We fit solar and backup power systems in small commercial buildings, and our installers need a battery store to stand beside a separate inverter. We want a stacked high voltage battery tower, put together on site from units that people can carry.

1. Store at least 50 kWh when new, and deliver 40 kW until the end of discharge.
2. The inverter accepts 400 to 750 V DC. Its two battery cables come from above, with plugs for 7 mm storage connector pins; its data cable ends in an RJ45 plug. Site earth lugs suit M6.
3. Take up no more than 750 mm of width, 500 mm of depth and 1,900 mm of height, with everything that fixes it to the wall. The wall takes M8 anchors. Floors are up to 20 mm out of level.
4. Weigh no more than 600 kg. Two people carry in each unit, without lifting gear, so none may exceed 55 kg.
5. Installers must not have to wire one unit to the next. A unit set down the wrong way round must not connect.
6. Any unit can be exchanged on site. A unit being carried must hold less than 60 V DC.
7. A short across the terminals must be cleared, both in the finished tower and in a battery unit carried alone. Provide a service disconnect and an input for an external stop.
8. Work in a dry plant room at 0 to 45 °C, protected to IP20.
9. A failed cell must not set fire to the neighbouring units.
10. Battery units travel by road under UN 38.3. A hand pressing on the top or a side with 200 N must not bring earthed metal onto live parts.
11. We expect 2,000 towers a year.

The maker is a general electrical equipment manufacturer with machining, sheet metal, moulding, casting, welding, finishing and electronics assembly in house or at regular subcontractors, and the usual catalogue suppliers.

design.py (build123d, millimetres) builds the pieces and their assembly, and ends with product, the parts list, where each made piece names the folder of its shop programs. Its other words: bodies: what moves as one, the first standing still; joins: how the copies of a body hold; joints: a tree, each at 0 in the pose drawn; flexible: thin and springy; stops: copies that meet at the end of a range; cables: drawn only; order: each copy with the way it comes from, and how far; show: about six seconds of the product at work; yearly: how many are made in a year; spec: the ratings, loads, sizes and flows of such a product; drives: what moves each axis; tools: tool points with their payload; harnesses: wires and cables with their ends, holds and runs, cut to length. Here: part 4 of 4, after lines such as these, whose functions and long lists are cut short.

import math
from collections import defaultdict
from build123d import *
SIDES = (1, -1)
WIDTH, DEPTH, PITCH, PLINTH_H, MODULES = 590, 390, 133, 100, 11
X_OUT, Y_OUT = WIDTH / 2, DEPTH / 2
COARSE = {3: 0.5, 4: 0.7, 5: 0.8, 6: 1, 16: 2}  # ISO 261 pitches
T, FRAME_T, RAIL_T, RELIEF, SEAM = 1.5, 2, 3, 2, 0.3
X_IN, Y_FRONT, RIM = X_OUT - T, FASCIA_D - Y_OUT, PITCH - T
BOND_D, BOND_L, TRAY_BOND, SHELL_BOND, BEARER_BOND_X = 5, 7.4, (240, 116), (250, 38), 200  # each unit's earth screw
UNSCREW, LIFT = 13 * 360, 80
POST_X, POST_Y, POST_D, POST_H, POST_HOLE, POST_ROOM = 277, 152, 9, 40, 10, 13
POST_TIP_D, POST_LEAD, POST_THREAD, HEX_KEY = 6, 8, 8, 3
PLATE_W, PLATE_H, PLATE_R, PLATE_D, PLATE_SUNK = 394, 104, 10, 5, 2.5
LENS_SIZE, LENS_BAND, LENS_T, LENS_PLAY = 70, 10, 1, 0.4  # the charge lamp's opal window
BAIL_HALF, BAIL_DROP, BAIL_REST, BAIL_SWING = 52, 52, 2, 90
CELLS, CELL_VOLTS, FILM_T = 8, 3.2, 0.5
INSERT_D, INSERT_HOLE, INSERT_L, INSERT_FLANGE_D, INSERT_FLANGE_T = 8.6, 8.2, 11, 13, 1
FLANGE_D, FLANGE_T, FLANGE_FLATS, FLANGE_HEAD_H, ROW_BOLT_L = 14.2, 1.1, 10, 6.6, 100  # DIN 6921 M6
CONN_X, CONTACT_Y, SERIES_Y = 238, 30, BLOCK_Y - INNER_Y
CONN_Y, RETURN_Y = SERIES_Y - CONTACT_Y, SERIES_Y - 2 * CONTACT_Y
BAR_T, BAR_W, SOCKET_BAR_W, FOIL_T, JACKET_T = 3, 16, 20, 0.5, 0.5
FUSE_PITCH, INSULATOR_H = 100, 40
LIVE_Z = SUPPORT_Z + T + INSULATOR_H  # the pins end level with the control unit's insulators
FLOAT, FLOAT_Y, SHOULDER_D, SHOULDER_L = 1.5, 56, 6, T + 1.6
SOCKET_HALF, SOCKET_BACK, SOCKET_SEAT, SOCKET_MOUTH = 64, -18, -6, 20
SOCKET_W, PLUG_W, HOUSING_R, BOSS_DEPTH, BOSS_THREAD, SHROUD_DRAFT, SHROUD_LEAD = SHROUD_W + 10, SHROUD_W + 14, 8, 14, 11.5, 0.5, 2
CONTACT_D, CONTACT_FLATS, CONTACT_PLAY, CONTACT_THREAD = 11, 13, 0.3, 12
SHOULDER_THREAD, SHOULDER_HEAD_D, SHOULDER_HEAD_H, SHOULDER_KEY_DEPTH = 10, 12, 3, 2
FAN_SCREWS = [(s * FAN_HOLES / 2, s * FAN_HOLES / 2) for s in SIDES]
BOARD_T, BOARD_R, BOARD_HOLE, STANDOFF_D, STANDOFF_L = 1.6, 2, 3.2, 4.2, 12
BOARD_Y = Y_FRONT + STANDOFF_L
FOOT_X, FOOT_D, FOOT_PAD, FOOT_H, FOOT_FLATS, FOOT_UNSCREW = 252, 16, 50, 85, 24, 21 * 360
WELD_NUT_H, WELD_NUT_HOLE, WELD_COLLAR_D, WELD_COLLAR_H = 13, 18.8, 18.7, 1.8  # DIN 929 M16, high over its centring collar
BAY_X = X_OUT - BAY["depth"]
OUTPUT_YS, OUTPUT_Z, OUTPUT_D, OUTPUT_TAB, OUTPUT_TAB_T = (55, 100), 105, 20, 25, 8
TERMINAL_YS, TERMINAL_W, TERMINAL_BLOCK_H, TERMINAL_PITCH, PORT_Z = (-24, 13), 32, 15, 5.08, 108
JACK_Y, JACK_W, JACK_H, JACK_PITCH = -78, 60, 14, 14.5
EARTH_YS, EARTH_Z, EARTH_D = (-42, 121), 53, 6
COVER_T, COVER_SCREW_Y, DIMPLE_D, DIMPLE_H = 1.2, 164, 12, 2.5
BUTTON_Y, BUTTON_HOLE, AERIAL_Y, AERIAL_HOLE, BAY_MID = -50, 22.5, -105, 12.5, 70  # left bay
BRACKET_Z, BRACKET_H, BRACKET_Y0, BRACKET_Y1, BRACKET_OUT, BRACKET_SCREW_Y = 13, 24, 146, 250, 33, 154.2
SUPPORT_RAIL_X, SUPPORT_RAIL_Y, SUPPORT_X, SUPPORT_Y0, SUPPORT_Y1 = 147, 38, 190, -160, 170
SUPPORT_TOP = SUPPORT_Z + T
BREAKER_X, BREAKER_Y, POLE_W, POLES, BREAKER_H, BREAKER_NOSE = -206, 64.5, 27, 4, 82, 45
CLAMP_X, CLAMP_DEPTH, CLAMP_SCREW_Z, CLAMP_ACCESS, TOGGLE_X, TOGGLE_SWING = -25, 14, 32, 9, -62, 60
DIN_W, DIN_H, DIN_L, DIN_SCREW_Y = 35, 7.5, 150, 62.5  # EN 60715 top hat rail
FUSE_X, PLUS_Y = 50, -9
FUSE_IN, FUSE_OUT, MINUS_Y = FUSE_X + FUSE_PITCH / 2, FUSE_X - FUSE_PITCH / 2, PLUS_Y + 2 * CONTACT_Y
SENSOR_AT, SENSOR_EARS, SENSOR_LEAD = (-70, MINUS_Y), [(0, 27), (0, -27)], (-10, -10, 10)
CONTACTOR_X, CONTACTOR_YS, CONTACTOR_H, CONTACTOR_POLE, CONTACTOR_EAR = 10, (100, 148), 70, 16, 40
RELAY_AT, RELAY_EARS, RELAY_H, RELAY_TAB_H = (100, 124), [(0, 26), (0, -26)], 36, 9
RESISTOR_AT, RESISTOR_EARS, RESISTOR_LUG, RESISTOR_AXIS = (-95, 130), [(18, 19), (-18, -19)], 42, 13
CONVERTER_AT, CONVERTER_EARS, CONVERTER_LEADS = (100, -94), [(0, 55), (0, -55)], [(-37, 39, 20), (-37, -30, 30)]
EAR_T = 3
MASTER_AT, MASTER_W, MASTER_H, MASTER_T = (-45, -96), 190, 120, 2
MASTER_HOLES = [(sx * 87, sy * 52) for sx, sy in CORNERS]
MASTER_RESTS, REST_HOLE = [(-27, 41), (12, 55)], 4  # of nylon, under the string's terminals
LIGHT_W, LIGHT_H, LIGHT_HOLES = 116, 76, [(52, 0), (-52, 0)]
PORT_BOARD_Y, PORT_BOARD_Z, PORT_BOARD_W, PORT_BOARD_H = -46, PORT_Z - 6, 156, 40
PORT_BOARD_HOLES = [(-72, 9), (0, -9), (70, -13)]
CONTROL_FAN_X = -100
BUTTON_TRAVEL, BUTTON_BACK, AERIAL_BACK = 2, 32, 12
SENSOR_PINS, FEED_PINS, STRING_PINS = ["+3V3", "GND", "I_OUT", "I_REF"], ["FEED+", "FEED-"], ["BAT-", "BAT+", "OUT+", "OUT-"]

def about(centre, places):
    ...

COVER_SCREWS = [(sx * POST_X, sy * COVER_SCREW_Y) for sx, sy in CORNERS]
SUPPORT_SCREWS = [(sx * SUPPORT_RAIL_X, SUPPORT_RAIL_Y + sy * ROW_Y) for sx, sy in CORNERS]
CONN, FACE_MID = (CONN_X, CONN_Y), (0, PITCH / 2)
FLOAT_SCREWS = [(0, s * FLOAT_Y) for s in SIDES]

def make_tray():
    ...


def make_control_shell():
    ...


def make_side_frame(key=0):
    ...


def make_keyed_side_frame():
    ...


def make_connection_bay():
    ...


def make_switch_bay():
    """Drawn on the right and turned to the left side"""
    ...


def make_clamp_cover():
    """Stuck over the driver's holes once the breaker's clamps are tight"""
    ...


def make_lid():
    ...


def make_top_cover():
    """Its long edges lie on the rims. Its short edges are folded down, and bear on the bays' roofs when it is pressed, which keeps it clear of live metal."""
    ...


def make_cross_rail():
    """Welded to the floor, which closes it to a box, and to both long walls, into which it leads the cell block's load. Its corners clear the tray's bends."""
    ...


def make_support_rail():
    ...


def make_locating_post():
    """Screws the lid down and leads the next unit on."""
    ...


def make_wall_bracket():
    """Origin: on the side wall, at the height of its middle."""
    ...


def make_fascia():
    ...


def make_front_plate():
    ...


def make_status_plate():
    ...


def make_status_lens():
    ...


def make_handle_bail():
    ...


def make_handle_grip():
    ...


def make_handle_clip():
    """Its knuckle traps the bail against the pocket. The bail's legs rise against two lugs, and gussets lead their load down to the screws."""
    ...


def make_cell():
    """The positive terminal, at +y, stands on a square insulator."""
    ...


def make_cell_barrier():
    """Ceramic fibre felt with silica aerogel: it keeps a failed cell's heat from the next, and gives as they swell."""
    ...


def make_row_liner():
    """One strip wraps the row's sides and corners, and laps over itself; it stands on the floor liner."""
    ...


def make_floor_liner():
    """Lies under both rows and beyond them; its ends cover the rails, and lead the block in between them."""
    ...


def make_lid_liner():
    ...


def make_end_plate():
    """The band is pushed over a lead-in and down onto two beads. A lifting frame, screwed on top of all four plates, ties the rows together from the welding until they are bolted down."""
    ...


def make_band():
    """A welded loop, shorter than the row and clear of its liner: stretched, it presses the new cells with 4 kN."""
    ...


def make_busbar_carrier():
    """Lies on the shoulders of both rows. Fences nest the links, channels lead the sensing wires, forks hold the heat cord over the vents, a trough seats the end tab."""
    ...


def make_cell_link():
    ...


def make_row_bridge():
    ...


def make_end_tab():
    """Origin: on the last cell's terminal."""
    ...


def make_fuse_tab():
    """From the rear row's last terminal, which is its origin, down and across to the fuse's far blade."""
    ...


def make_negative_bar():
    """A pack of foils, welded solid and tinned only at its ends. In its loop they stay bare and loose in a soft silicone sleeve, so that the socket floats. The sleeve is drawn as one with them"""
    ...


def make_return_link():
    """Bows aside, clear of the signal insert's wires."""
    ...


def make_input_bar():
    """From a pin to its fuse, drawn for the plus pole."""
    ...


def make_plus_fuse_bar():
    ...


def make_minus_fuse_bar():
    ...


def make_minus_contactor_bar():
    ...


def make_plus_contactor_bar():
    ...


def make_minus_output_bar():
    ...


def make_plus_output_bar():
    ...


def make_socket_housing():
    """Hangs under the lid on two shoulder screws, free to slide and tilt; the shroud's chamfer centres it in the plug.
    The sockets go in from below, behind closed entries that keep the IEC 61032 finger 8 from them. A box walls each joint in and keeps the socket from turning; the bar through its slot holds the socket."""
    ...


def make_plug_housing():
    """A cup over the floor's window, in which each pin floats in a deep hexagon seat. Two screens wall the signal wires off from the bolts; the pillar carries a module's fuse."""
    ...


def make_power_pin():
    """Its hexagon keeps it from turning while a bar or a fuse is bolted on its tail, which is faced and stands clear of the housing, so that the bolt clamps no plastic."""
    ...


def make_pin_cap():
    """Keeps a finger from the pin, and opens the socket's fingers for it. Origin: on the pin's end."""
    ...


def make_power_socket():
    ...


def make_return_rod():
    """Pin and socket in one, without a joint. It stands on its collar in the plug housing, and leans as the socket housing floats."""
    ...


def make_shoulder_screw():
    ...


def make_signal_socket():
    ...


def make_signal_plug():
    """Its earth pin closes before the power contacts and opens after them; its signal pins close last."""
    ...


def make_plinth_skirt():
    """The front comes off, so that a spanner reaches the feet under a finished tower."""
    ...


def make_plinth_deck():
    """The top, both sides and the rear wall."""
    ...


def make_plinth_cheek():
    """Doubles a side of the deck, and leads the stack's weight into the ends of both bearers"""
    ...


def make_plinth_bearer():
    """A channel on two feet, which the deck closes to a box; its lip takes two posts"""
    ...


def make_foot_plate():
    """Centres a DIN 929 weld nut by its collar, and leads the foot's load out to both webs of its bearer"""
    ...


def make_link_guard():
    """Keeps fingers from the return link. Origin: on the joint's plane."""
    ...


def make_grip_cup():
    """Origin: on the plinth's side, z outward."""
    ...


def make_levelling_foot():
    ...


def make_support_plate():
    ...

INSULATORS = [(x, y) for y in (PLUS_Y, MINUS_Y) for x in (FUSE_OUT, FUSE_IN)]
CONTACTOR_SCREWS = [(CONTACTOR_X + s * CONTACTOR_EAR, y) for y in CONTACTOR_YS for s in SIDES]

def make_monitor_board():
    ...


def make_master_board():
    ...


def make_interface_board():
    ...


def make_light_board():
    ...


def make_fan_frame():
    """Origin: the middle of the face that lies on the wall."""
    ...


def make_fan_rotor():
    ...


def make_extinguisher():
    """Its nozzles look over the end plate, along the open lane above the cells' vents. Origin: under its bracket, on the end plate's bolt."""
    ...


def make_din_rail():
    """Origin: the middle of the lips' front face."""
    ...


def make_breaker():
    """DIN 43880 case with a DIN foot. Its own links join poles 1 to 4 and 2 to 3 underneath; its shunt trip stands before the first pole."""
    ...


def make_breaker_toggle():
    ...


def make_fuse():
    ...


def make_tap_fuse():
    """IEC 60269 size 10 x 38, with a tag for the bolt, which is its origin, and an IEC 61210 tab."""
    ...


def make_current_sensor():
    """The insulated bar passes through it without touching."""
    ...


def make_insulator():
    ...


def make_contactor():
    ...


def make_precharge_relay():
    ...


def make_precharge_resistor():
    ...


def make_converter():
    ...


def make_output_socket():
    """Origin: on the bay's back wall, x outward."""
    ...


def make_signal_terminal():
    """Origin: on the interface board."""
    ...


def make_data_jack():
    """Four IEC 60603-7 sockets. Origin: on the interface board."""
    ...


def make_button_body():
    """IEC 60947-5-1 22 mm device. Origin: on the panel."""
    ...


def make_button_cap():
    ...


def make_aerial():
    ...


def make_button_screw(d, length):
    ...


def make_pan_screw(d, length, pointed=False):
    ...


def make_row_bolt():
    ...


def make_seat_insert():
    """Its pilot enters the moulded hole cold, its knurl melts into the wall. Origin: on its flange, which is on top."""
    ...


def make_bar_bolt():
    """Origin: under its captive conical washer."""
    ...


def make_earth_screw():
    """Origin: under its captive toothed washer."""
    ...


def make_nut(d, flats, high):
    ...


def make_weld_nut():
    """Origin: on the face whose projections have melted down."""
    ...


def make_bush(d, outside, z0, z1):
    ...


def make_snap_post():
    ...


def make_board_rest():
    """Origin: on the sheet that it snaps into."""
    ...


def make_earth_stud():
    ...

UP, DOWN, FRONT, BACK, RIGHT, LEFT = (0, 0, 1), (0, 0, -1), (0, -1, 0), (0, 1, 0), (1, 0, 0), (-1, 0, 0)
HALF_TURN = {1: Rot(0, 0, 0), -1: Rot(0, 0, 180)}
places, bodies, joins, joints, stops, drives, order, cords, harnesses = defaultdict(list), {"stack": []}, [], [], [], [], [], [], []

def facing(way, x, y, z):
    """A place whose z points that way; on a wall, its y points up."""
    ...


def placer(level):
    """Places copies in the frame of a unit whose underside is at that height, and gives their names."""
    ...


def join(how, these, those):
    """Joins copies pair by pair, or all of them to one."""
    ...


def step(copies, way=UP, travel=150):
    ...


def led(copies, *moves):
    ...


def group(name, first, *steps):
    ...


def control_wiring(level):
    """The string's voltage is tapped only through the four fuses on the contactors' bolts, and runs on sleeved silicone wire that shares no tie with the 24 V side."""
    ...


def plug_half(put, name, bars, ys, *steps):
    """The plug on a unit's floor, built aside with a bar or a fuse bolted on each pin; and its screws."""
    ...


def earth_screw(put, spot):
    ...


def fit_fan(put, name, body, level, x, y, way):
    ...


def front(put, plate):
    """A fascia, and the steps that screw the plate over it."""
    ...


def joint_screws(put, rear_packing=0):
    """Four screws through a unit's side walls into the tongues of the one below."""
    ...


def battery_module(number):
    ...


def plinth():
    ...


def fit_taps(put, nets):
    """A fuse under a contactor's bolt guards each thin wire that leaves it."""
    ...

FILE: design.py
def switchgear(put):
    """The support plate with all that is fitted before it goes into the shell."""
    plate, on_plate = put("Support plate", Pos()), lambda p, z=0: Pos(*p, SUPPORT_TOP + z)
    on_rail = Pos(BREAKER_X, BREAKER_Y, BAY_MID)
    rail, breaker = put("DIN rail", on_rail), put("Breaker", on_rail)
    toggle = put("Breaker toggle", on_rail * Pos(TOGGLE_X) * Rot(0, TOGGLE_SWING / 2, 0))
    rail_screws = put("Unit screw", *[facing(LEFT, BREAKER_X + DIN_H - 1, BREAKER_Y + s * DIN_SCREW_Y, BAY_MID) for s in SIDES])
    standoffs = put("Standoff", *[on_plate(p, -T) for p in about(MASTER_AT, MASTER_HOLES)])
    rests = put("Board rest", *map(on_plate, about(MASTER_AT, MASTER_RESTS)))
    board = put("Master board", on_plate(MASTER_AT, STANDOFF_L - T))
    screws = put("Board screw", *[on_plate(p, STANDOFF_L - T + MASTER_T) for p in about(MASTER_AT, MASTER_HOLES)])
    units = put("Insulator", *map(on_plate, INSULATORS)) + put("Contactor", *[on_plate((CONTACTOR_X, y)) for y in CONTACTOR_YS])
    screws += put("Contactor screw", *[on_plate(p, EAR_T) for p in CONTACTOR_SCREWS])
    for piece, at, ears in (("Precharge relay", RELAY_AT, RELAY_EARS), ("Precharge resistor", RESISTOR_AT, RESISTOR_EARS), ("Converter", CONVERTER_AT, CONVERTER_EARS)):
        units += put(piece, on_plate(at))
        screws += put("Unit screw", *[on_plate(p, EAR_T) for p in about(at, ears)])
    bars = [put(piece, Pos())[0] for piece in ("Plus fuse bar", "Minus fuse bar", "Minus contactor bar", "Plus contactor bar")]
    sensor, sensor_screws = put("Current sensor", on_plate(SENSOR_AT)), put("Unit screw", *[on_plate(p, EAR_T) for p in about(SENSOR_AT, SENSOR_EARS)])
    taps = fit_taps(put, STRING_PINS[:2])
    join("press", standoffs, plate)  # clinched
    join("snap", rests, plate)
    join("clamp", rail + bars, breaker)  # its rail clip and its cage clamps
    bodies["breaker toggle"] = toggle
    return group("switchgear", plate, step(standoffs, DOWN, 20), step(rests, UP, 20), step(rail, LEFT, 30), step(rail_screws, LEFT, 30), step(breaker + toggle, BACK, 140),
                 step(board + units, UP, 100), step(screws, UP, 100), step(group("sensed bar", bars[1:2], step(sensor, RIGHT, 100)), UP, 80), step(sensor_screws, UP, 100),
                 step(bars[:1] + bars[2:], UP, 80), *taps)

def control_unit():
    level = PLINTH_H + MODULES * PITCH
    put, below = placer(level), {piece: len(spots) for piece, spots in places.items()}
    shell, right, left = put("Control shell", Pos()), put("Connection bay", Pos()), put("Switch bay", HALF_TURN[-1])
    rails = put("Support rail", *[Pos(s * SUPPORT_RAIL_X, SUPPORT_RAIL_Y, T) for s in SIDES])
    join("weld", right + left + rails, shell)

    light_posts = put("Standoff", *[facing(BACK, x, Y_FRONT, z) for x, z in about(FACE_MID, LIGHT_HOLES)])
    light = put("Light board", facing(FRONT, 0, BOARD_Y + BOARD_T, PITCH / 2))
    light_screws = put("Board screw", *[facing(BACK, x, BOARD_Y + BOARD_T, z) for x, z in about(FACE_MID, LIGHT_HOLES)])
    join("press", light_posts, shell)  # clinched

    port_holes, port_x = about((PORT_BOARD_Y, PORT_BOARD_Z), PORT_BOARD_HOLES), BAY_X - STANDOFF_L
    port_posts = put("Standoff", *[facing(LEFT, BAY_X, *p) for p in port_holes])
    port_board = put("Interface board", facing(RIGHT, port_x - BOARD_T, PORT_BOARD_Y, PORT_BOARD_Z))
    ports = put("Signal terminal", *[facing(RIGHT, port_x, y, PORT_Z) for y in TERMINAL_YS]) + put("Data jack", facing(RIGHT, port_x, JACK_Y, PORT_Z))
    port_screws = put("Board screw", *[facing(LEFT, port_x - BOARD_T, *p) for p in port_holes])
    studs = put("Earth stud", *[facing(RIGHT, BAY_X - FRAME_T, y, EARTH_Z) for y in EARTH_YS])
    earth_nuts = put("Earth nut", *[facing(RIGHT, BAY_X, y, EARTH_Z) for y in EARTH_YS])
    outputs = [put(piece, Pos(BAY_X, y, OUTPUT_Z))[0] for piece, y in zip(("Minus socket", "Plus socket"), OUTPUT_YS)]
    output_nuts = put("Socket nut", *[facing(LEFT, BAY_X - FRAME_T, y, OUTPUT_Z) for y in OUTPUT_YS])
    join("press", port_posts + studs, right)  # clinched
    join("solder", ports, port_board)

    button, cap = (put(piece, facing(LEFT, -BAY_X, BUTTON_Y, BAY_MID)) for piece in ("Start button", "Start button cap"))
    aerial = put("Aerial", facing(LEFT, -BAY_X, AERIAL_Y, BAY_MID))
    panel_nuts = [put(piece, facing(RIGHT, FRAME_T - BAY_X, y, BAY_MID))[0] for piece, y in (("Button nut", BUTTON_Y), ("Aerial nut", AERIAL_Y))]
    bodies["start button"] = cap
    joints.append({"name": "start", "type": "slide", "on": "control unit", "moves": "start button", "at": [-BAY_X, BUTTON_Y, level + BAY_MID], "axis": RIGHT,
                   "range": [0, BUTTON_TRAVEL], "holds_by": button + cap})
    joints.append({"name": "breaker", "type": "hinge", "on": "control unit", "moves": "breaker toggle", "at": [BREAKER_X + TOGGLE_X, BREAKER_Y, level + BAY_MID], "axis": FRONT,
                   "range": [0, TOGGLE_SWING], "holds_by": ["Breaker-1", "Breaker toggle-1"]})

    gear = switchgear(put)
    support_screws = put("Support screw", *[Pos(*p, SUPPORT_TOP) for p in SUPPORT_SCREWS])
    plug, plug_screws = plug_half(put, "control", put("Input bar", Pos(), Pos(0, MINUS_Y - PLUS_Y)), [RETURN_Y, SERIES_Y])
    fuses = put("Fuse", *[Pos(FUSE_X, y, LIVE_Z + BAR_T) for y in (PLUS_Y, MINUS_Y)])
    fuse_bolts = put("Bar bolt", *[Pos(*p, LIVE_Z + 2 * BAR_T) for p in INSULATORS])
    output_bars = put("Minus output bar", Pos()) + put("Plus output bar", Pos())
    taps = fit_taps(put, STRING_PINS[2:])
    output_bolts = put("Bar bolt", *[Pos(BAY_X - OUTPUT_TAB, y, OUTPUT_Z + OUTPUT_TAB_T / 2 + BAR_T) for y in OUTPUT_YS])
    clamp_cover = put("Clamp cover", facing(LEFT, -BAY_X, BREAKER_Y, BAY_MID + CLAMP_SCREW_Z))
    join("glue", clamp_cover, left)

    cover, cover_screws = put("Top cover", Pos(0, 0, RIM)), put("Cover screw", *[Pos(*p, RIM + COVER_T - DIMPLE_H) for p in COVER_SCREWS])
    lens = put("Status lens", facing(FRONT, 0, PLATE_SUNK - Y_OUT + LENS_T, PITCH / 2))
    fascia, status_plate = front(put, "Status plate")
    fan = fit_fan(put, "control fan", "control unit", level, CONTROL_FAN_X, Y_OUT - T, FRONT)
    fan_screws = put("Fan screw", *[facing(BACK, x, Y_OUT, z) for x, z in about((CONTROL_FAN_X, PITCH / 2), FAN_SCREWS)])
    join("glue", lens, ["Status plate-1"])
    unit = group(
        "control unit", shell, step(right + left + rails), step(light_posts, FRONT, 20), step(port_posts, RIGHT, 50), step(studs, LEFT, 30), step(earth_nuts, RIGHT, 50),
        led(light, (0, 20, 0), (0, 0, 130)), step(light_screws, BACK, 20),
        led(group("interface", port_board, step(ports, RIGHT, 20)), (-30, 0, 0), (0, 0, 70)), step(port_screws, LEFT, 20),
        step(button + cap + aerial, LEFT, 80), step(panel_nuts, RIGHT, 40), led(fan, (0, -20, 0), (0, 0, 130)), step(fan_screws, BACK, 30),
        led(gear, (25, 0, 0), (0, 0, 7), (8, 0, 0), (0, 0, 140)), step(support_screws), led(plug, (0, 0, 10), (-8, 0, 0), (0, 0, 10), (-12, 0, 0), (0, 0, 140)), step(plug_screws),
        step(earth_screw(put, SHELL_BOND), BACK, 20), step(fuses), step(fuse_bolts),
        step(outputs, RIGHT, 80), step(output_nuts, LEFT, 40), step(output_bars, UP, 60), *taps, step(output_bolts, UP, 60), step(clamp_cover, LEFT, 50),
        step(cover, UP, 20), step(cover_screws, UP, 20), step(fascia, FRONT, 30), *status_plate, step(lens, FRONT, 20))
    control_wiring(level)

    brackets = put("Wall bracket", Pos(X_OUT, 0, BRACKET_Z), Pos(-X_OUT, 0, BRACKET_Z) * Rot(0, 180, 0))
    steps = [step(unit, UP, 60)]
    for bracket, way in zip(brackets, (RIGHT, LEFT)):
        steps += [step([bracket], way, 20), step(put("Bracket screw", facing(way, way[0] * (X_OUT + FRAME_T), BRACKET_SCREW_Y, BRACKET_Z)), way, 20)]
    moving = {copy for body in bodies.values() for copy in body}
    own = [f"{piece}-{k + 1}" for piece, spots in places.items() for k in range(below.get(piece, 0), len(spots))]
    bodies["control unit"] = [copy for copy in own if copy not in moving]

    # With its four joint screws out, the unit lifts off the posts and the connector
    locking, screws_out = joint_screws(put, FRAME_T), {}
    for side in locking:
        for copy in side["put"]:
            name = f"joint screw {len(screws_out) + 1}"
            bodies[name], screws_out[name] = [copy], UNSCREW
            joints.append({"name": name, "type": "screw", "on": "stack", "moves": name, "at": tuple(places["Joint screw"][int(copy.split("-")[1]) - 1].position),
                           "axis": side["from"], "pitch": COARSE[4], "range": [0, UNSCREW], "comes_out": True})
    joints.insert(0, {"name": "lift", "type": "slide", "on": "stack", "moves": "control unit", "at": [POST_X, POST_Y, level], "axis": UP,
                      "range": [0, LIFT], "after": screws_out, "comes_out": True, "holds_by": "hand"})
    stops.append({"joint": "lift", "at": 0, "between": shell + [f"Lid-{MODULES}"]})
    return steps + locking


on_site = plinth() + [s for number in range(1, MODULES + 1) for s in battery_module(number)] + control_unit()
order += on_site


def copies(piece, shape):
    return [place * shape for place in places[piece]]


def thread(male, d, a, b, pitch=None):
    return {"male": male, "d": d, "pitch": pitch or COARSE[d], "from": a, "to": b}


if __name__ == "__main__":
    assembly = Compound(children=[
        *copies("Plinth skirt", make_plinth_skirt()),  # Plinth skirt
        *copies("Plinth deck", make_plinth_deck()),  # Plinth deck
        *copies("Plinth bearer", make_plinth_bearer()),  # Plinth bearer
        *copies("Plinth cheek", make_plinth_cheek()),  # Plinth cheek
        *copies("Foot plate", make_foot_plate()),  # Foot plate
        *copies("Return link", make_return_link()),  # Return link
        *copies("Link guard", make_link_guard()),  # Link guard
        *copies("Tray", make_tray()),  # Tray
        *copies("Side frame", make_side_frame()),  # Side frame
        *copies("Keyed side frame", make_keyed_side_frame()),  # Keyed side frame
        *copies("Cross rail", make_cross_rail()),  # Cross rail
        *copies("Lid", make_lid()),  # Lid
        *copies("Lid liner", make_lid_liner()),  # Lid liner
        *copies("Locating post", make_locating_post()),  # Locating post
        *copies("Fascia", make_fascia()),  # Fascia
        *copies("Front plate", make_front_plate()),  # Front plate
        *copies("Handle bail", make_handle_bail()),  # Handle bail
        *copies("Handle grip", make_handle_grip()),  # Handle grip
        *copies("Handle clip", make_handle_clip()),  # Handle clip
        *copies("Cell barrier", make_cell_barrier()),  # Cell barrier
        *copies("Row liner", make_row_liner()),  # Row liner
        *copies("Floor liner", make_floor_liner()),  # Floor liner
        *copies("End plate", make_end_plate()),  # End plate
        *copies("Band", make_band()),  # Band
        *copies("Busbar carrier", make_busbar_carrier()),  # Busbar carrier
        *copies("Cell link", make_cell_link()),  # Cell link
        *copies("Row bridge", make_row_bridge()),  # Row bridge
        *copies("End tab", make_end_tab()),  # End tab
        *copies("Fuse tab", make_fuse_tab()),  # Fuse tab
        *copies("Negative bar", make_negative_bar()),  # Negative bar
        *copies("Return rod", make_return_rod()),  # Return rod
        *copies("Plug housing", make_plug_housing()),  # Plug housing
        *copies("Socket housing", make_socket_housing()),  # Socket housing
        *copies("Power pin", make_power_pin()),  # Power pin
        *copies("Pin cap", make_pin_cap()),  # Pin cap
        *copies("Power socket", make_power_socket()),  # Power socket
        *copies("Shoulder screw", make_shoulder_screw()),  # Shoulder screw
        *copies("Monitor board", make_monitor_board()),  # Monitor board
        *copies("Control shell", make_control_shell()),  # Control shell
        *copies("Connection bay", make_connection_bay()),  # Connection bay
        *copies("Switch bay", make_switch_bay()),  # Switch bay
        *copies("Clamp cover", make_clamp_cover()),  # Clamp cover
        *copies("Top cover", make_top_cover()),  # Top cover
        *copies("Status plate", make_status_plate()),  # Status plate
        *copies("Status lens", make_status_lens()),  # Status lens
        *copies("Wall bracket", make_wall_bracket()),  # Wall bracket
        *copies("Support rail", make_support_rail()),  # Support rail
        *copies("Support plate", make_support_plate()),  # Support plate
        *copies("Input bar", make_input_bar()),  # Input bar
        *copies("Plus fuse bar", make_plus_fuse_bar()),  # Plus fuse bar
        *copies("Minus fuse bar", make_minus_fuse_bar()),  # Minus fuse bar
        *copies("Plus contactor bar", make_plus_contactor_bar()),  # Plus contactor bar
        *copies("Minus contactor bar", make_minus_contactor_bar()),  # Minus contactor bar
        *copies("Plus output bar", make_plus_output_bar()),  # Plus output bar
        *copies("Minus output bar", make_minus_output_bar()),  # Minus output bar
        *copies("Master board", make_master_board()),  # Master board
        *copies("Interface board", make_interface_board()),  # Interface board
        *copies("Light board", make_light_board()),  # Light board
        *copies("Cell", make_cell()),  # Cell
        *copies("Fan frame", make_fan_frame()),  # Fan frame
        *copies("Fan rotor", make_fan_rotor()),  # Fan rotor
        *copies("Extinguisher", make_extinguisher()),  # Extinguisher
        *copies("Signal socket", make_signal_socket()),  # Signal socket
        *copies("Signal plug", make_signal_plug()),  # Signal plug
        *copies("Levelling foot", make_levelling_foot()),  # Levelling foot
        *copies("Grip cup", make_grip_cup()),  # Grip cup
        *copies("Weld nut", make_weld_nut()),  # Weld nut
        *copies("DIN rail", make_din_rail()),  # DIN rail
        *copies("Breaker", make_breaker()),  # Breaker
        *copies("Breaker toggle", make_breaker_toggle()),  # Breaker toggle
        *copies("Fuse", make_fuse()),  # Fuse
        *copies("Module fuse", make_fuse()),  # Module fuse
        *copies("Tap fuse", make_tap_fuse()),  # Tap fuse
        *copies("Current sensor", make_current_sensor()),  # Current sensor
        *copies("Insulator", make_insulator()),  # Insulator
        *copies("Contactor", make_contactor()),  # Contactor
        *copies("Precharge relay", make_precharge_relay()),  # Precharge relay
        *copies("Precharge resistor", make_precharge_resistor()),  # Precharge resistor
        *copies("Converter", make_converter()),  # Converter
        *copies("Minus socket", make_output_socket()),  # Minus socket
        *copies("Plus socket", make_output_socket()),  # Plus socket
        *copies("Socket nut", make_nut(OUTPUT_D, 26, 5)),  # Socket nut
        *copies("Signal terminal", make_signal_terminal()),  # Signal terminal
        *copies("Data jack", make_data_jack()),  # Data jack
        *copies("Start button", make_button_body()),  # Start button
        *copies("Start button cap", make_button_cap()),  # Start button cap
        *copies("Button nut", make_nut(22, 26, 3)),  # Button nut
        *copies("Aerial", make_aerial()),  # Aerial
        *copies("Aerial nut", make_nut(12, 17, 4)),  # Aerial nut
        *copies("Bar bolt", make_bar_bolt()),  # Bar bolt
        *copies("Row bolt", make_row_bolt()),  # Row bolt
        *copies("Plate screw", make_button_screw(4, 12)),  # Plate screw
        *copies("Joint screw", make_button_screw(4, 8)),  # Joint screw
        *copies("Skirt screw", make_button_screw(4, 8)),  # Skirt screw
        *copies("Cover screw", make_button_screw(4, 8)),  # Cover screw
        *copies("Clip screw", make_button_screw(5, 10)),  # Clip screw
        *copies("Contactor screw", make_button_screw(5, 8)),  # Contactor screw
        *copies("Bracket screw", make_button_screw(4, 8)),  # Bracket screw
        *copies("Support screw", make_button_screw(6, 10)),  # Support screw
        *copies("Housing screw", make_pan_screw(4, 6)),  # Housing screw
        *copies("Unit screw", make_pan_screw(4, 8)),  # Unit screw
        *copies("Board screw", make_pan_screw(3, 6)),  # Board screw
        *copies("Fan screw", make_pan_screw(5.5, 16, pointed=True)),  # Fan screw
        *copies("Standoff", make_bush(3, STANDOFF_D, 0, STANDOFF_L)),  # Standoff
        *copies("Snap post", make_snap_post()),  # Snap post
        *copies("Board rest", make_board_rest()),  # Board rest
        *copies("Seat insert", make_seat_insert()),  # Seat insert
        *copies("Earth screw", make_earth_screw()),  # Earth screw
        *copies("Earth stud", make_earth_stud()),  # Earth stud
        *copies("Earth nut", make_nut(6, 10, 5.2)),  # Earth nut
    ])

HANDLES = [name for name in bodies if "handle" in name]
LOCKS = [name for name in bodies if "screw" in name]

product = {
    "name": "Stacked high voltage battery tower",
    "yearly": 2000,
    "pieces": {
        "Plinth skirt": {"folder": "plinth_skirt", "material": "steel DC01", "finish": "#9a9a9a paint"},
        "Plinth deck": {"folder": "plinth_deck", "material": "steel DC01", "finish": "#9a9a9a paint"},
        "Plinth bearer": {"folder": "plinth_bearer", "material": "structural steel S355", "finish": "#9a9a9a paint"},
        "Plinth cheek": {"folder": "plinth_cheek", "material": "steel DC01", "finish": "#9a9a9a paint"},
        "Foot plate": {"folder": "foot_plate", "material": "structural steel S355", "finish": "#9a9a9a paint"},
        "Return link": {"folder": "return_link", "material": "copper ETP", "finish": "#e8641e epoxy"},
        "Link guard": {"folder": "link_guard", "material": "PC-ABS V0", "finish": "black plastic"},
        "Tray": {"folder": "tray", "material": "steel DC01", "finish": "white paint"},
        "Side frame": {"folder": "side_frame", "material": "steel DC01", "finish": "white paint"},
        "Keyed side frame": {"folder": "keyed_side_frame", "material": "steel DC01", "finish": "white paint"},
        "Cross rail": {"folder": "cross_rail", "material": "steel DC01", "finish": "white paint"},
        "Lid": {"folder": "lid", "material": "steel DC01", "finish": "white paint"},
        "Lid liner": {"folder": "lid_liner", "material": "PC V0", "finish": "black plastic"},
        "Locating post": {"folder": "locating_post", "material": "cold-heading steel C10C", "finish": "zinc steel",
            "threads": [thread(True, 5, (0, 0, 0), (0, 0, -POST_THREAD))]},
        "Fascia": {"folder": "fascia", "material": "PC-ABS V0", "finish": "white plastic"},
        "Front plate": {"folder": "front_plate", "material": "PC-ABS V0", "finish": "white plastic"},
        "Handle bail": {"folder": "handle_bail", "material": "stainless steel 304", "finish": "stainless steel"},
        "Handle grip": {"folder": "handle_grip", "material": "rubber EPDM", "finish": "black rubber"},
        "Handle clip": {"folder": "handle_clip", "material": "zinc", "finish": "chrome"},
        "Cell barrier": {"folder": "cell_barrier", "material": "felt", "finish": "#e8e4d8 plastic"},  # ceramic fibre with aerogel
        "Row liner": {"folder": "row_liner", "material": "PC V0", "finish": "black plastic", "flexible": True},
        "Floor liner": {"folder": "floor_liner", "material": "PC V0", "finish": "black plastic", "flexible": True},
        "End plate": {"folder": "end_plate", "material": "aluminium 6063-T6", "finish": "aluminium"},
        "Band": {"folder": "band", "material": "stainless steel 304", "finish": "stainless steel", "flexible": True},
        "Busbar carrier": {"folder": "busbar_carrier", "material": "PC-ABS V0", "finish": "black plastic"},
        "Cell link": {"folder": "cell_link", "material": "aluminium 1050-H14", "finish": "aluminium"},
        "Row bridge": {"folder": "row_bridge", "material": "aluminium 1050-H14", "finish": "aluminium"},
        "End tab": {"folder": "end_tab", "material": "aluminium 1050-H14", "finish": "aluminium"},  # nickel at the bolted end
        "Fuse tab": {"folder": "fuse_tab", "material": "aluminium 1050-H14", "finish": "#e8641e epoxy"},  # bare at the weld and nickel at the bolted end
        "Negative bar": {"folder": "negative_bar", "material": "laminated busbar copper", "finish": "#e8641e rubber"},  # foils drawn as one solid; every bar's laps are bare tin
        "Return rod": {"folder": "return_rod", "material": "copper CuCr1Zr", "finish": "silver"},  # epoxy between the housings
        "Plug housing": {"folder": "plug_housing", "material": "PA6-GF30 V0", "finish": "black plastic"},
        "Socket housing": {"folder": "socket_housing", "material": "PA6-GF30 V0", "finish": "black plastic",
            "threads": [thread(False, 4, (*p, -SHOULDER_L), (*p, -SHOULDER_L - BOSS_THREAD)) for p in FLOAT_SCREWS]},
        "Power pin": {"folder": "power_pin", "material": "copper CuCr1Zr", "finish": "silver",
            "threads": [thread(False, 6, (0, 0, LIVE_Z), (0, 0, LIVE_Z - CONTACT_THREAD))]},
        "Pin cap": {"folder": "pin_cap", "material": "PA6-GF30 V0", "finish": "black plastic"},
        "Power socket": {"folder": "power_socket", "material": "copper CuCr1Zr", "finish": "silver",
            "threads": [thread(False, 6, (0, 0, SOCKET_BACK), (0, 0, SOCKET_BACK + CONTACT_THREAD))]},
        "Shoulder screw": {"folder": "shoulder_screw", "material": "cold-heading steel C10C", "finish": "zinc steel",
            "threads": [thread(True, 4, (0, 0, -SHOULDER_L), (0, 0, -SHOULDER_L - SHOULDER_THREAD))]},
        "Monitor board": {"folder": "monitor_board", "material": "FR4", "finish": "green plastic"},
        "Control shell": {"folder": "control_shell", "material": "steel DC01", "finish": "white paint"},
        "Connection bay": {"folder": "connection_bay", "material": "steel DC01", "finish": "white paint"},
        "Switch bay": {"folder": "switch_bay", "material": "steel DC01", "finish": "white paint"},
        "Clamp cover": {"folder": "clamp_cover", "material": "PC V0", "finish": "white plastic"},
        "Top cover": {"folder": "top_cover", "material": "steel DC01", "finish": "white paint"},
        "Status plate": {"folder": "status_plate", "material": "PC-ABS V0", "finish": "white plastic"},
        "Status lens": {"folder": "status_lens", "material": "PC", "finish": "#f4fbff plastic"},
        "Wall bracket": {"folder": "wall_bracket", "material": "steel DC01", "finish": "zinc steel"},
        "Support rail": {"folder": "support_rail", "material": "steel DC01", "finish": "white paint"},
        "Support plate": {"folder": "support_plate", "material": "galvanised steel DX51D", "finish": "zinc steel"},
        "Input bar": {"folder": "input_bar", "material": "copper ETP", "finish": "#e8641e epoxy"},
        "Plus fuse bar": {"folder": "plus_fuse_bar", "material": "copper ETP", "finish": "#e8641e epoxy"},
        "Minus fuse bar": {"folder": "minus_fuse_bar", "material": "copper ETP", "finish": "#e8641e epoxy"},
        "Plus contactor bar": {"folder": "plus_contactor_bar", "material": "copper ETP", "finish": "#e8641e epoxy"},
        "Minus contactor bar": {"folder": "minus_contactor_bar", "material": "copper ETP", "finish": "#e8641e epoxy"},
        "Plus output bar": {"folder": "plus_output_bar", "material": "copper ETP", "finish": "#e8641e epoxy"},
        "Minus output bar": {"folder": "minus_output_bar", "material": "copper ETP", "finish": "#e8641e epoxy"},
        "Master board": {"folder": "master_board", "material": "FR4", "finish": "green plastic"},
        "Interface board": {"folder": "interface_board", "material": "FR4", "finish": "green plastic"},
        "Light board": {"folder": "light_board", "material": "FR4", "finish": "green plastic"},
        "Cell": {"bought": "LFP prismatic cell 3.2 V 100 Ah, 50 x 160 x 118, graded to 0.3 in thickness, weld terminals", "material": "aluminium 3003-H14", "finish": "#1557c8 plastic", "grams": 1980},
        "Fan frame": {"bought": "axial fan 80 x 80 x 15 with brushless motor 24 V 2 W and tachometer", "material": "PBT-GF30 V0", "finish": "black plastic", "grams": 40},
        "Fan rotor": {"bought": "axial fan 80 x 80 x 15 with brushless motor 24 V 2 W and tachometer", "material": "PBT-GF30 V0", "finish": "black plastic", "grams": 20},
        "Extinguisher": {"bought": "aerosol fire extinguisher 10 g, with heat cord, bracket and a contact that opens when it fires", "material": "stainless steel 304", "finish": "#c0281e paint", "grams": 130},
        "Signal socket": {"bought": "drawer connector insert, 6 crimp sockets 5 A and earth 6 mm2, snap-in", "material": "PA6-GF30 V0", "finish": "black plastic", "grams": 12},
        "Signal plug": {"bought": "drawer connector insert, 6 crimp pins 5 A and leading earth 6 mm2, snap-in", "material": "PA6-GF30 V0", "finish": "black plastic", "grams": 12},
        "Levelling foot": {"bought": "levelling foot M16, pad 50, 15 kN, with hexagon socket and locking patch", "material": "mild steel S235", "finish": "zinc steel", "grams": 250,
            "threads": [thread(True, FOOT_D, (0, 0, FOOT_H), (0, 0, 20))]},
        "Grip cup": {"bought": "snap-in pocket handle 80 x 40", "material": "ABS", "finish": "black plastic", "grams": 13},
        "Weld nut": {"bought": "weld nut DIN 929 M16", "material": "mild steel S235", "finish": "steel", "grams": 29,  # painted with the plinth
            "threads": [thread(False, FOOT_D, (0, 0, -WELD_COLLAR_H), (0, 0, WELD_NUT_H - WELD_COLLAR_H))]},
        "DIN rail": {"bought": "top hat rail EN 60715 35 x 7.5, 150 long", "material": "galvanised steel DX51D", "finish": "zinc steel", "grams": 50},
        "Breaker": {"bought": "DC circuit breaker 1000 V 125 A 10 kA, 4 modules of 27, with shunt trip 24 V and DIN rail clip", "material": "PA6 V0", "finish": "light grey plastic", "grams": 720},
        "Breaker toggle": {"bought": "DC circuit breaker 1000 V 125 A 10 kA, 4 modules of 27, with shunt trip 24 V and DIN rail clip", "material": "PA6 V0", "finish": "#1557c8 plastic", "grams": 20},
        "Fuse": {"bought": "battery fuse 1000 V DC 160 A 50 kA, bolted blades", "material": "steatite", "finish": "#e8e4d8 plastic", "grams": 210},
        "Module fuse": {"bought": "battery fuse 1000 V DC 200 A 50 kA, bolted blades", "material": "steatite", "finish": "#e8e4d8 plastic", "grams": 210},
        "Tap fuse": {"bought": "fuse 1000 V DC 4 A 30 kA, 10 x 38, with bolt tag and tab 6.3", "material": "steatite", "finish": "#e8e4d8 plastic", "grams": 11},
        "Current sensor": {"bought": "Hall current sensor 250 A, 3.3 V, 4.6 mV an ampere, insulated for 1000 V", "material": "PBT-GF30 V0", "finish": "black plastic", "grams": 70},
        "Insulator": {"bought": "standoff insulator 1500 V, 40 high, M6 stud and insert", "material": "BMC", "finish": "#a02820 plastic", "grams": 38,
            "threads": [thread(True, 6, (0, 0, 0), (0, 0, -7)), thread(False, 6, (0, 0, INSULATOR_H), (0, 0, INSULATOR_H - 12))]},
        "Contactor": {"bought": "sealed DC contactor 1000 V 150 A, coil 24 V 6 W", "material": "PBT-GF30 V0", "finish": "black plastic", "grams": 290,
            "threads": [thread(False, 6, (s * CONTACTOR_POLE, 0, CONTACTOR_H), (s * CONTACTOR_POLE, 0, CONTACTOR_H - 12)) for s in SIDES]},
        "Precharge relay": {"bought": "DC relay 1000 V 20 A, coil 24 V 3 W", "material": "PBT-GF30 V0", "finish": "black plastic", "grams": 70},
        "Precharge resistor": {"bought": "aluminium housed resistor 100 ohm, 100 W for short duty", "material": "aluminium 6063-T6", "finish": "brass", "grams": 110},
        "Converter": {"bought": "DC converter 120 to 1000 V in, 24 V 60 W out", "material": "aluminium 5052-H32", "finish": "aluminium", "grams": 300},
        "Minus socket": {"bought": "storage connector panel socket 1000 V 125 A, black key", "material": "PA6-GF30 V0", "finish": "black plastic", "grams": 45,
            "threads": [thread(True, OUTPUT_D, (0, 0, 0), (-12, 0, 0), 1.5), thread(False, 6, (-OUTPUT_TAB, 0, OUTPUT_TAB_T / 2), (-OUTPUT_TAB, 0, -OUTPUT_TAB_T / 2))]},
        "Plus socket": {"bought": "storage connector panel socket 1000 V 125 A, red key", "material": "PA6-GF30 V0", "finish": "#b82420 plastic", "grams": 45,
            "threads": [thread(True, OUTPUT_D, (0, 0, 0), (-12, 0, 0), 1.5), thread(False, 6, (-OUTPUT_TAB, 0, OUTPUT_TAB_T / 2), (-OUTPUT_TAB, 0, -OUTPUT_TAB_T / 2))]},
        "Socket nut": {"bought": "panel lock nut M20x1.5", "material": "PA6-GF30 V0", "finish": "black plastic", "grams": 2,
            "threads": [thread(False, OUTPUT_D, (0, 0, 0), (0, 0, 5), 1.5)]},
        "Signal terminal": {"bought": "pluggable terminal block 5.08, 6 ways, with upright header", "material": "PA6 V0", "finish": "#2f9a55 plastic", "grams": 14},
        "Data jack": {"bought": "screened RJ45 jack, 4 ports, upright", "material": "PBT-GF30 V0", "finish": "dark grey plastic", "grams": 16},
        "Start button": {"bought": "push button 22 mm, momentary, 24 V", "material": "stainless steel 304", "finish": "stainless steel", "grams": 30,
            "threads": [thread(True, 22, (0, 0, 0), (0, 0, -16), 1)]},
        "Start button cap": {"bought": "push button 22 mm, momentary, 24 V", "material": "stainless steel 304", "finish": "stainless steel", "grams": 5},
        "Button nut": {"bought": "panel lock nut M22x1", "material": "brass C360", "finish": "chrome", "grams": 5,
            "threads": [thread(False, 22, (0, 0, 0), (0, 0, 3), 1)]},
        "Aerial": {"bought": "panel aerial 2.4 GHz, M12 stud", "material": "ABS", "finish": "black plastic", "grams": 30,
            "threads": [thread(True, 12, (0, 0, 0), (0, 0, -12), 1)]},
        "Aerial nut": {"bought": "panel lock nut M12x1", "material": "brass C360", "finish": "chrome", "grams": 4,
            "threads": [thread(False, 12, (0, 0, 0), (0, 0, 4), 1)]},
        "Bar bolt": {"bought": "hexagon bolt M6x14 8.8 with captive conical washer, DIN 6900-5", "material": "bolt steel 23MnB4", "finish": "zinc steel", "grams": 7,
            "threads": [thread(True, 6, (0, 0, 0), (0, 0, -12.5))]},
        "Row bolt": {"bought": "hexagon flange bolt DIN 6921 M6x100 8.8, with locking patch", "material": "bolt steel 23MnB4", "finish": "zinc steel", "grams": 26,
            "threads": [thread(True, 6, (0, 0, 18 - ROW_BOLT_L), (0, 0, -ROW_BOLT_L))]},
        "Plate screw": {"bought": "ISO7380 M4x12", "finish": "white paint"},
        "Joint screw": {"bought": "ISO7380 M4x8", "finish": "zinc steel"},
        "Skirt screw": {"bought": "ISO7380 M4x8", "finish": "zinc steel"},
        "Cover screw": {"bought": "ISO7380 M4x8", "finish": "zinc steel"},
        "Clip screw": {"bought": "ISO7380 M5x10", "finish": "zinc steel"},  # with a locking patch
        "Contactor screw": {"bought": "ISO7380 M5x8", "finish": "zinc steel"},
        "Bracket screw": {"bought": "ISO7380 M4x8", "finish": "zinc steel"},
        "Support screw": {"bought": "ISO7380 M6x10", "finish": "zinc steel"},
        "Housing screw": {"bought": "ISO7045 M4x6"},
        "Unit screw": {"bought": "ISO7045 M4x8"},
        "Board screw": {"bought": "ISO7045 M3x6"},
        "Fan screw": {"bought": "TAPPING 5.5x16"},
        "Standoff": {"bought": "STANDOFF M3x12"},
        "Snap post": {"bought": "self-clinching snap-top post for 1.6 boards, 12 high", "material": "stainless steel 303", "finish": "stainless steel", "grams": 2.2},
        "Board rest": {"bought": "snap-in board rest, 10.5 high, for a hole 4", "material": "PA6 V0", "finish": "#e8e4d8 plastic", "grams": 0.4},
        "Seat insert": {"bought": "flanged heat-set insert M6, knurled, 11 long", "material": "brass C360", "finish": "tin", "grams": 3.4,
            "threads": [thread(False, 6, (0, 0, 0), (0, 0, -INSERT_L))]},
        "Earth screw": {"bought": "hexagon screw M5x8 8.8 with captive toothed washer, DIN 6900-4", "material": "bolt steel 23MnB4", "finish": "zinc steel", "grams": 3,
            "threads": [thread(True, BOND_D, (0, 0, 0), (0, 0, -BOND_L))]},
        "Earth stud": {"bought": "STUD M6x16"},
        "Earth nut": {"bought": "ISO4032 M6"},
    },
    "bodies": bodies,  # each module lifts off as the control unit does, but stands here in the stack's body
    "joins": joins,
    "joints": joints,
    "stops": stops,
    "drives": drives,
    "tools": [],  # it carries no work
    "order": order,  # the installer then anchors both brackets to the wall
    # String, 563 V 100 A: eleven modules, each with its fuse, the return link and the return rods; then for each pole input bar, fuse, breaker, contactor and output socket.
    # 24 V, 42 W of the converter's 60, fed from behind the breaker: twelve fans 24 W, two contactors 12 W, precharge relay 3 W, master board and lamps 3 W.
    # The master trips the breaker, and so cuts its own supply, when the cells are empty or the tower is left stopped.
    # Interlock: the coils' supply passes the external stop (closed to run; the terminal comes with a link), every stacking joint and every extinguisher's contact. The modules' fans stop with it.
    # After any break a latch on the master board keeps the coils off until the next start. The insulation to earth is tested before the start, and every 10 s while the tower runs.
    # The tower joins a live bus only within 5.5 V of its own voltage.
    # 51.2 V: each module's cells feed its monitor, through a fusible link at every tap.
    # Earth: studs on the plinth, which is earthed before stacking, and on the control unit; from case to case by the connectors' leading contacts and 6 mm2 wire to each case's own screw;
    # to lids and covers through their screws. All these seats and threads are bare.
    "harnesses": harnesses,
    "cables": cords,  # the extinguishers' heat cords
    "show": [
        {"move": {"breaker": TOGGLE_SWING}, "seconds": 0.4},
        {"move": dict.fromkeys(LOCKS, UNSCREW), "seconds": 0.6},
        {"move": {"lift": LIFT, **dict.fromkeys(HANDLES, BAIL_SWING)}, "seconds": 1.4},
        {"move": {"lift": 0, **dict.fromkeys(HANDLES, 0)}, "seconds": 1.4},
        {"move": dict.fromkeys(LOCKS, 0), "seconds": 0.6},
        {"move": {"breaker": 0}, "seconds": 0.4},
        {"move": {"start": BUTTON_TRAVEL}, "seconds": 0.2},
        {"move": {"start": 0}, "seconds": 0.2},
        {"light": True, "seconds": 0.4},
        {"move": {drive["joint"]: 1080 for drive in drives}, "seconds": 1, "steady": True},
    ],
    "spec": {
        "size": [WIDTH + 2 * BRACKET_OUT, Y_OUT + BRACKET_Y1, PLINTH_H + (MODULES + 1) * PITCH],  # over the wall brackets
        "grams": 539000,
        "volts": round(MODULES * 2 * CELLS * CELL_VOLTS, 1), "amps": 100, "hz": 0, "ip": "IP20", "cooling": "forced air",
        "ka": 5, "watts_lost": 1200,  # estimated from the cells' resistance
        "loads": [{"joint": f"right handle {MODULES}", "newtons": 230}],  # half a module
        "mates": [["DIN rail-1", "DIN rail"], ["Breaker-1", "DIN foot"], ["Earth stud-1", "stud M6"], ["Earth stud-2", "stud M6"], ["Earth stud-3", "stud M6"],
                  ["Start button-1", "22 mm device"], ["Switch bay-1", "22 mm hole"]],
        "swap": {"pull": UP, "grip": f"Handle grip-{2 * MODULES - 1}", "release": "four joint screws", "live": False, "tools": True},  # the units above a module come off first
    },
}
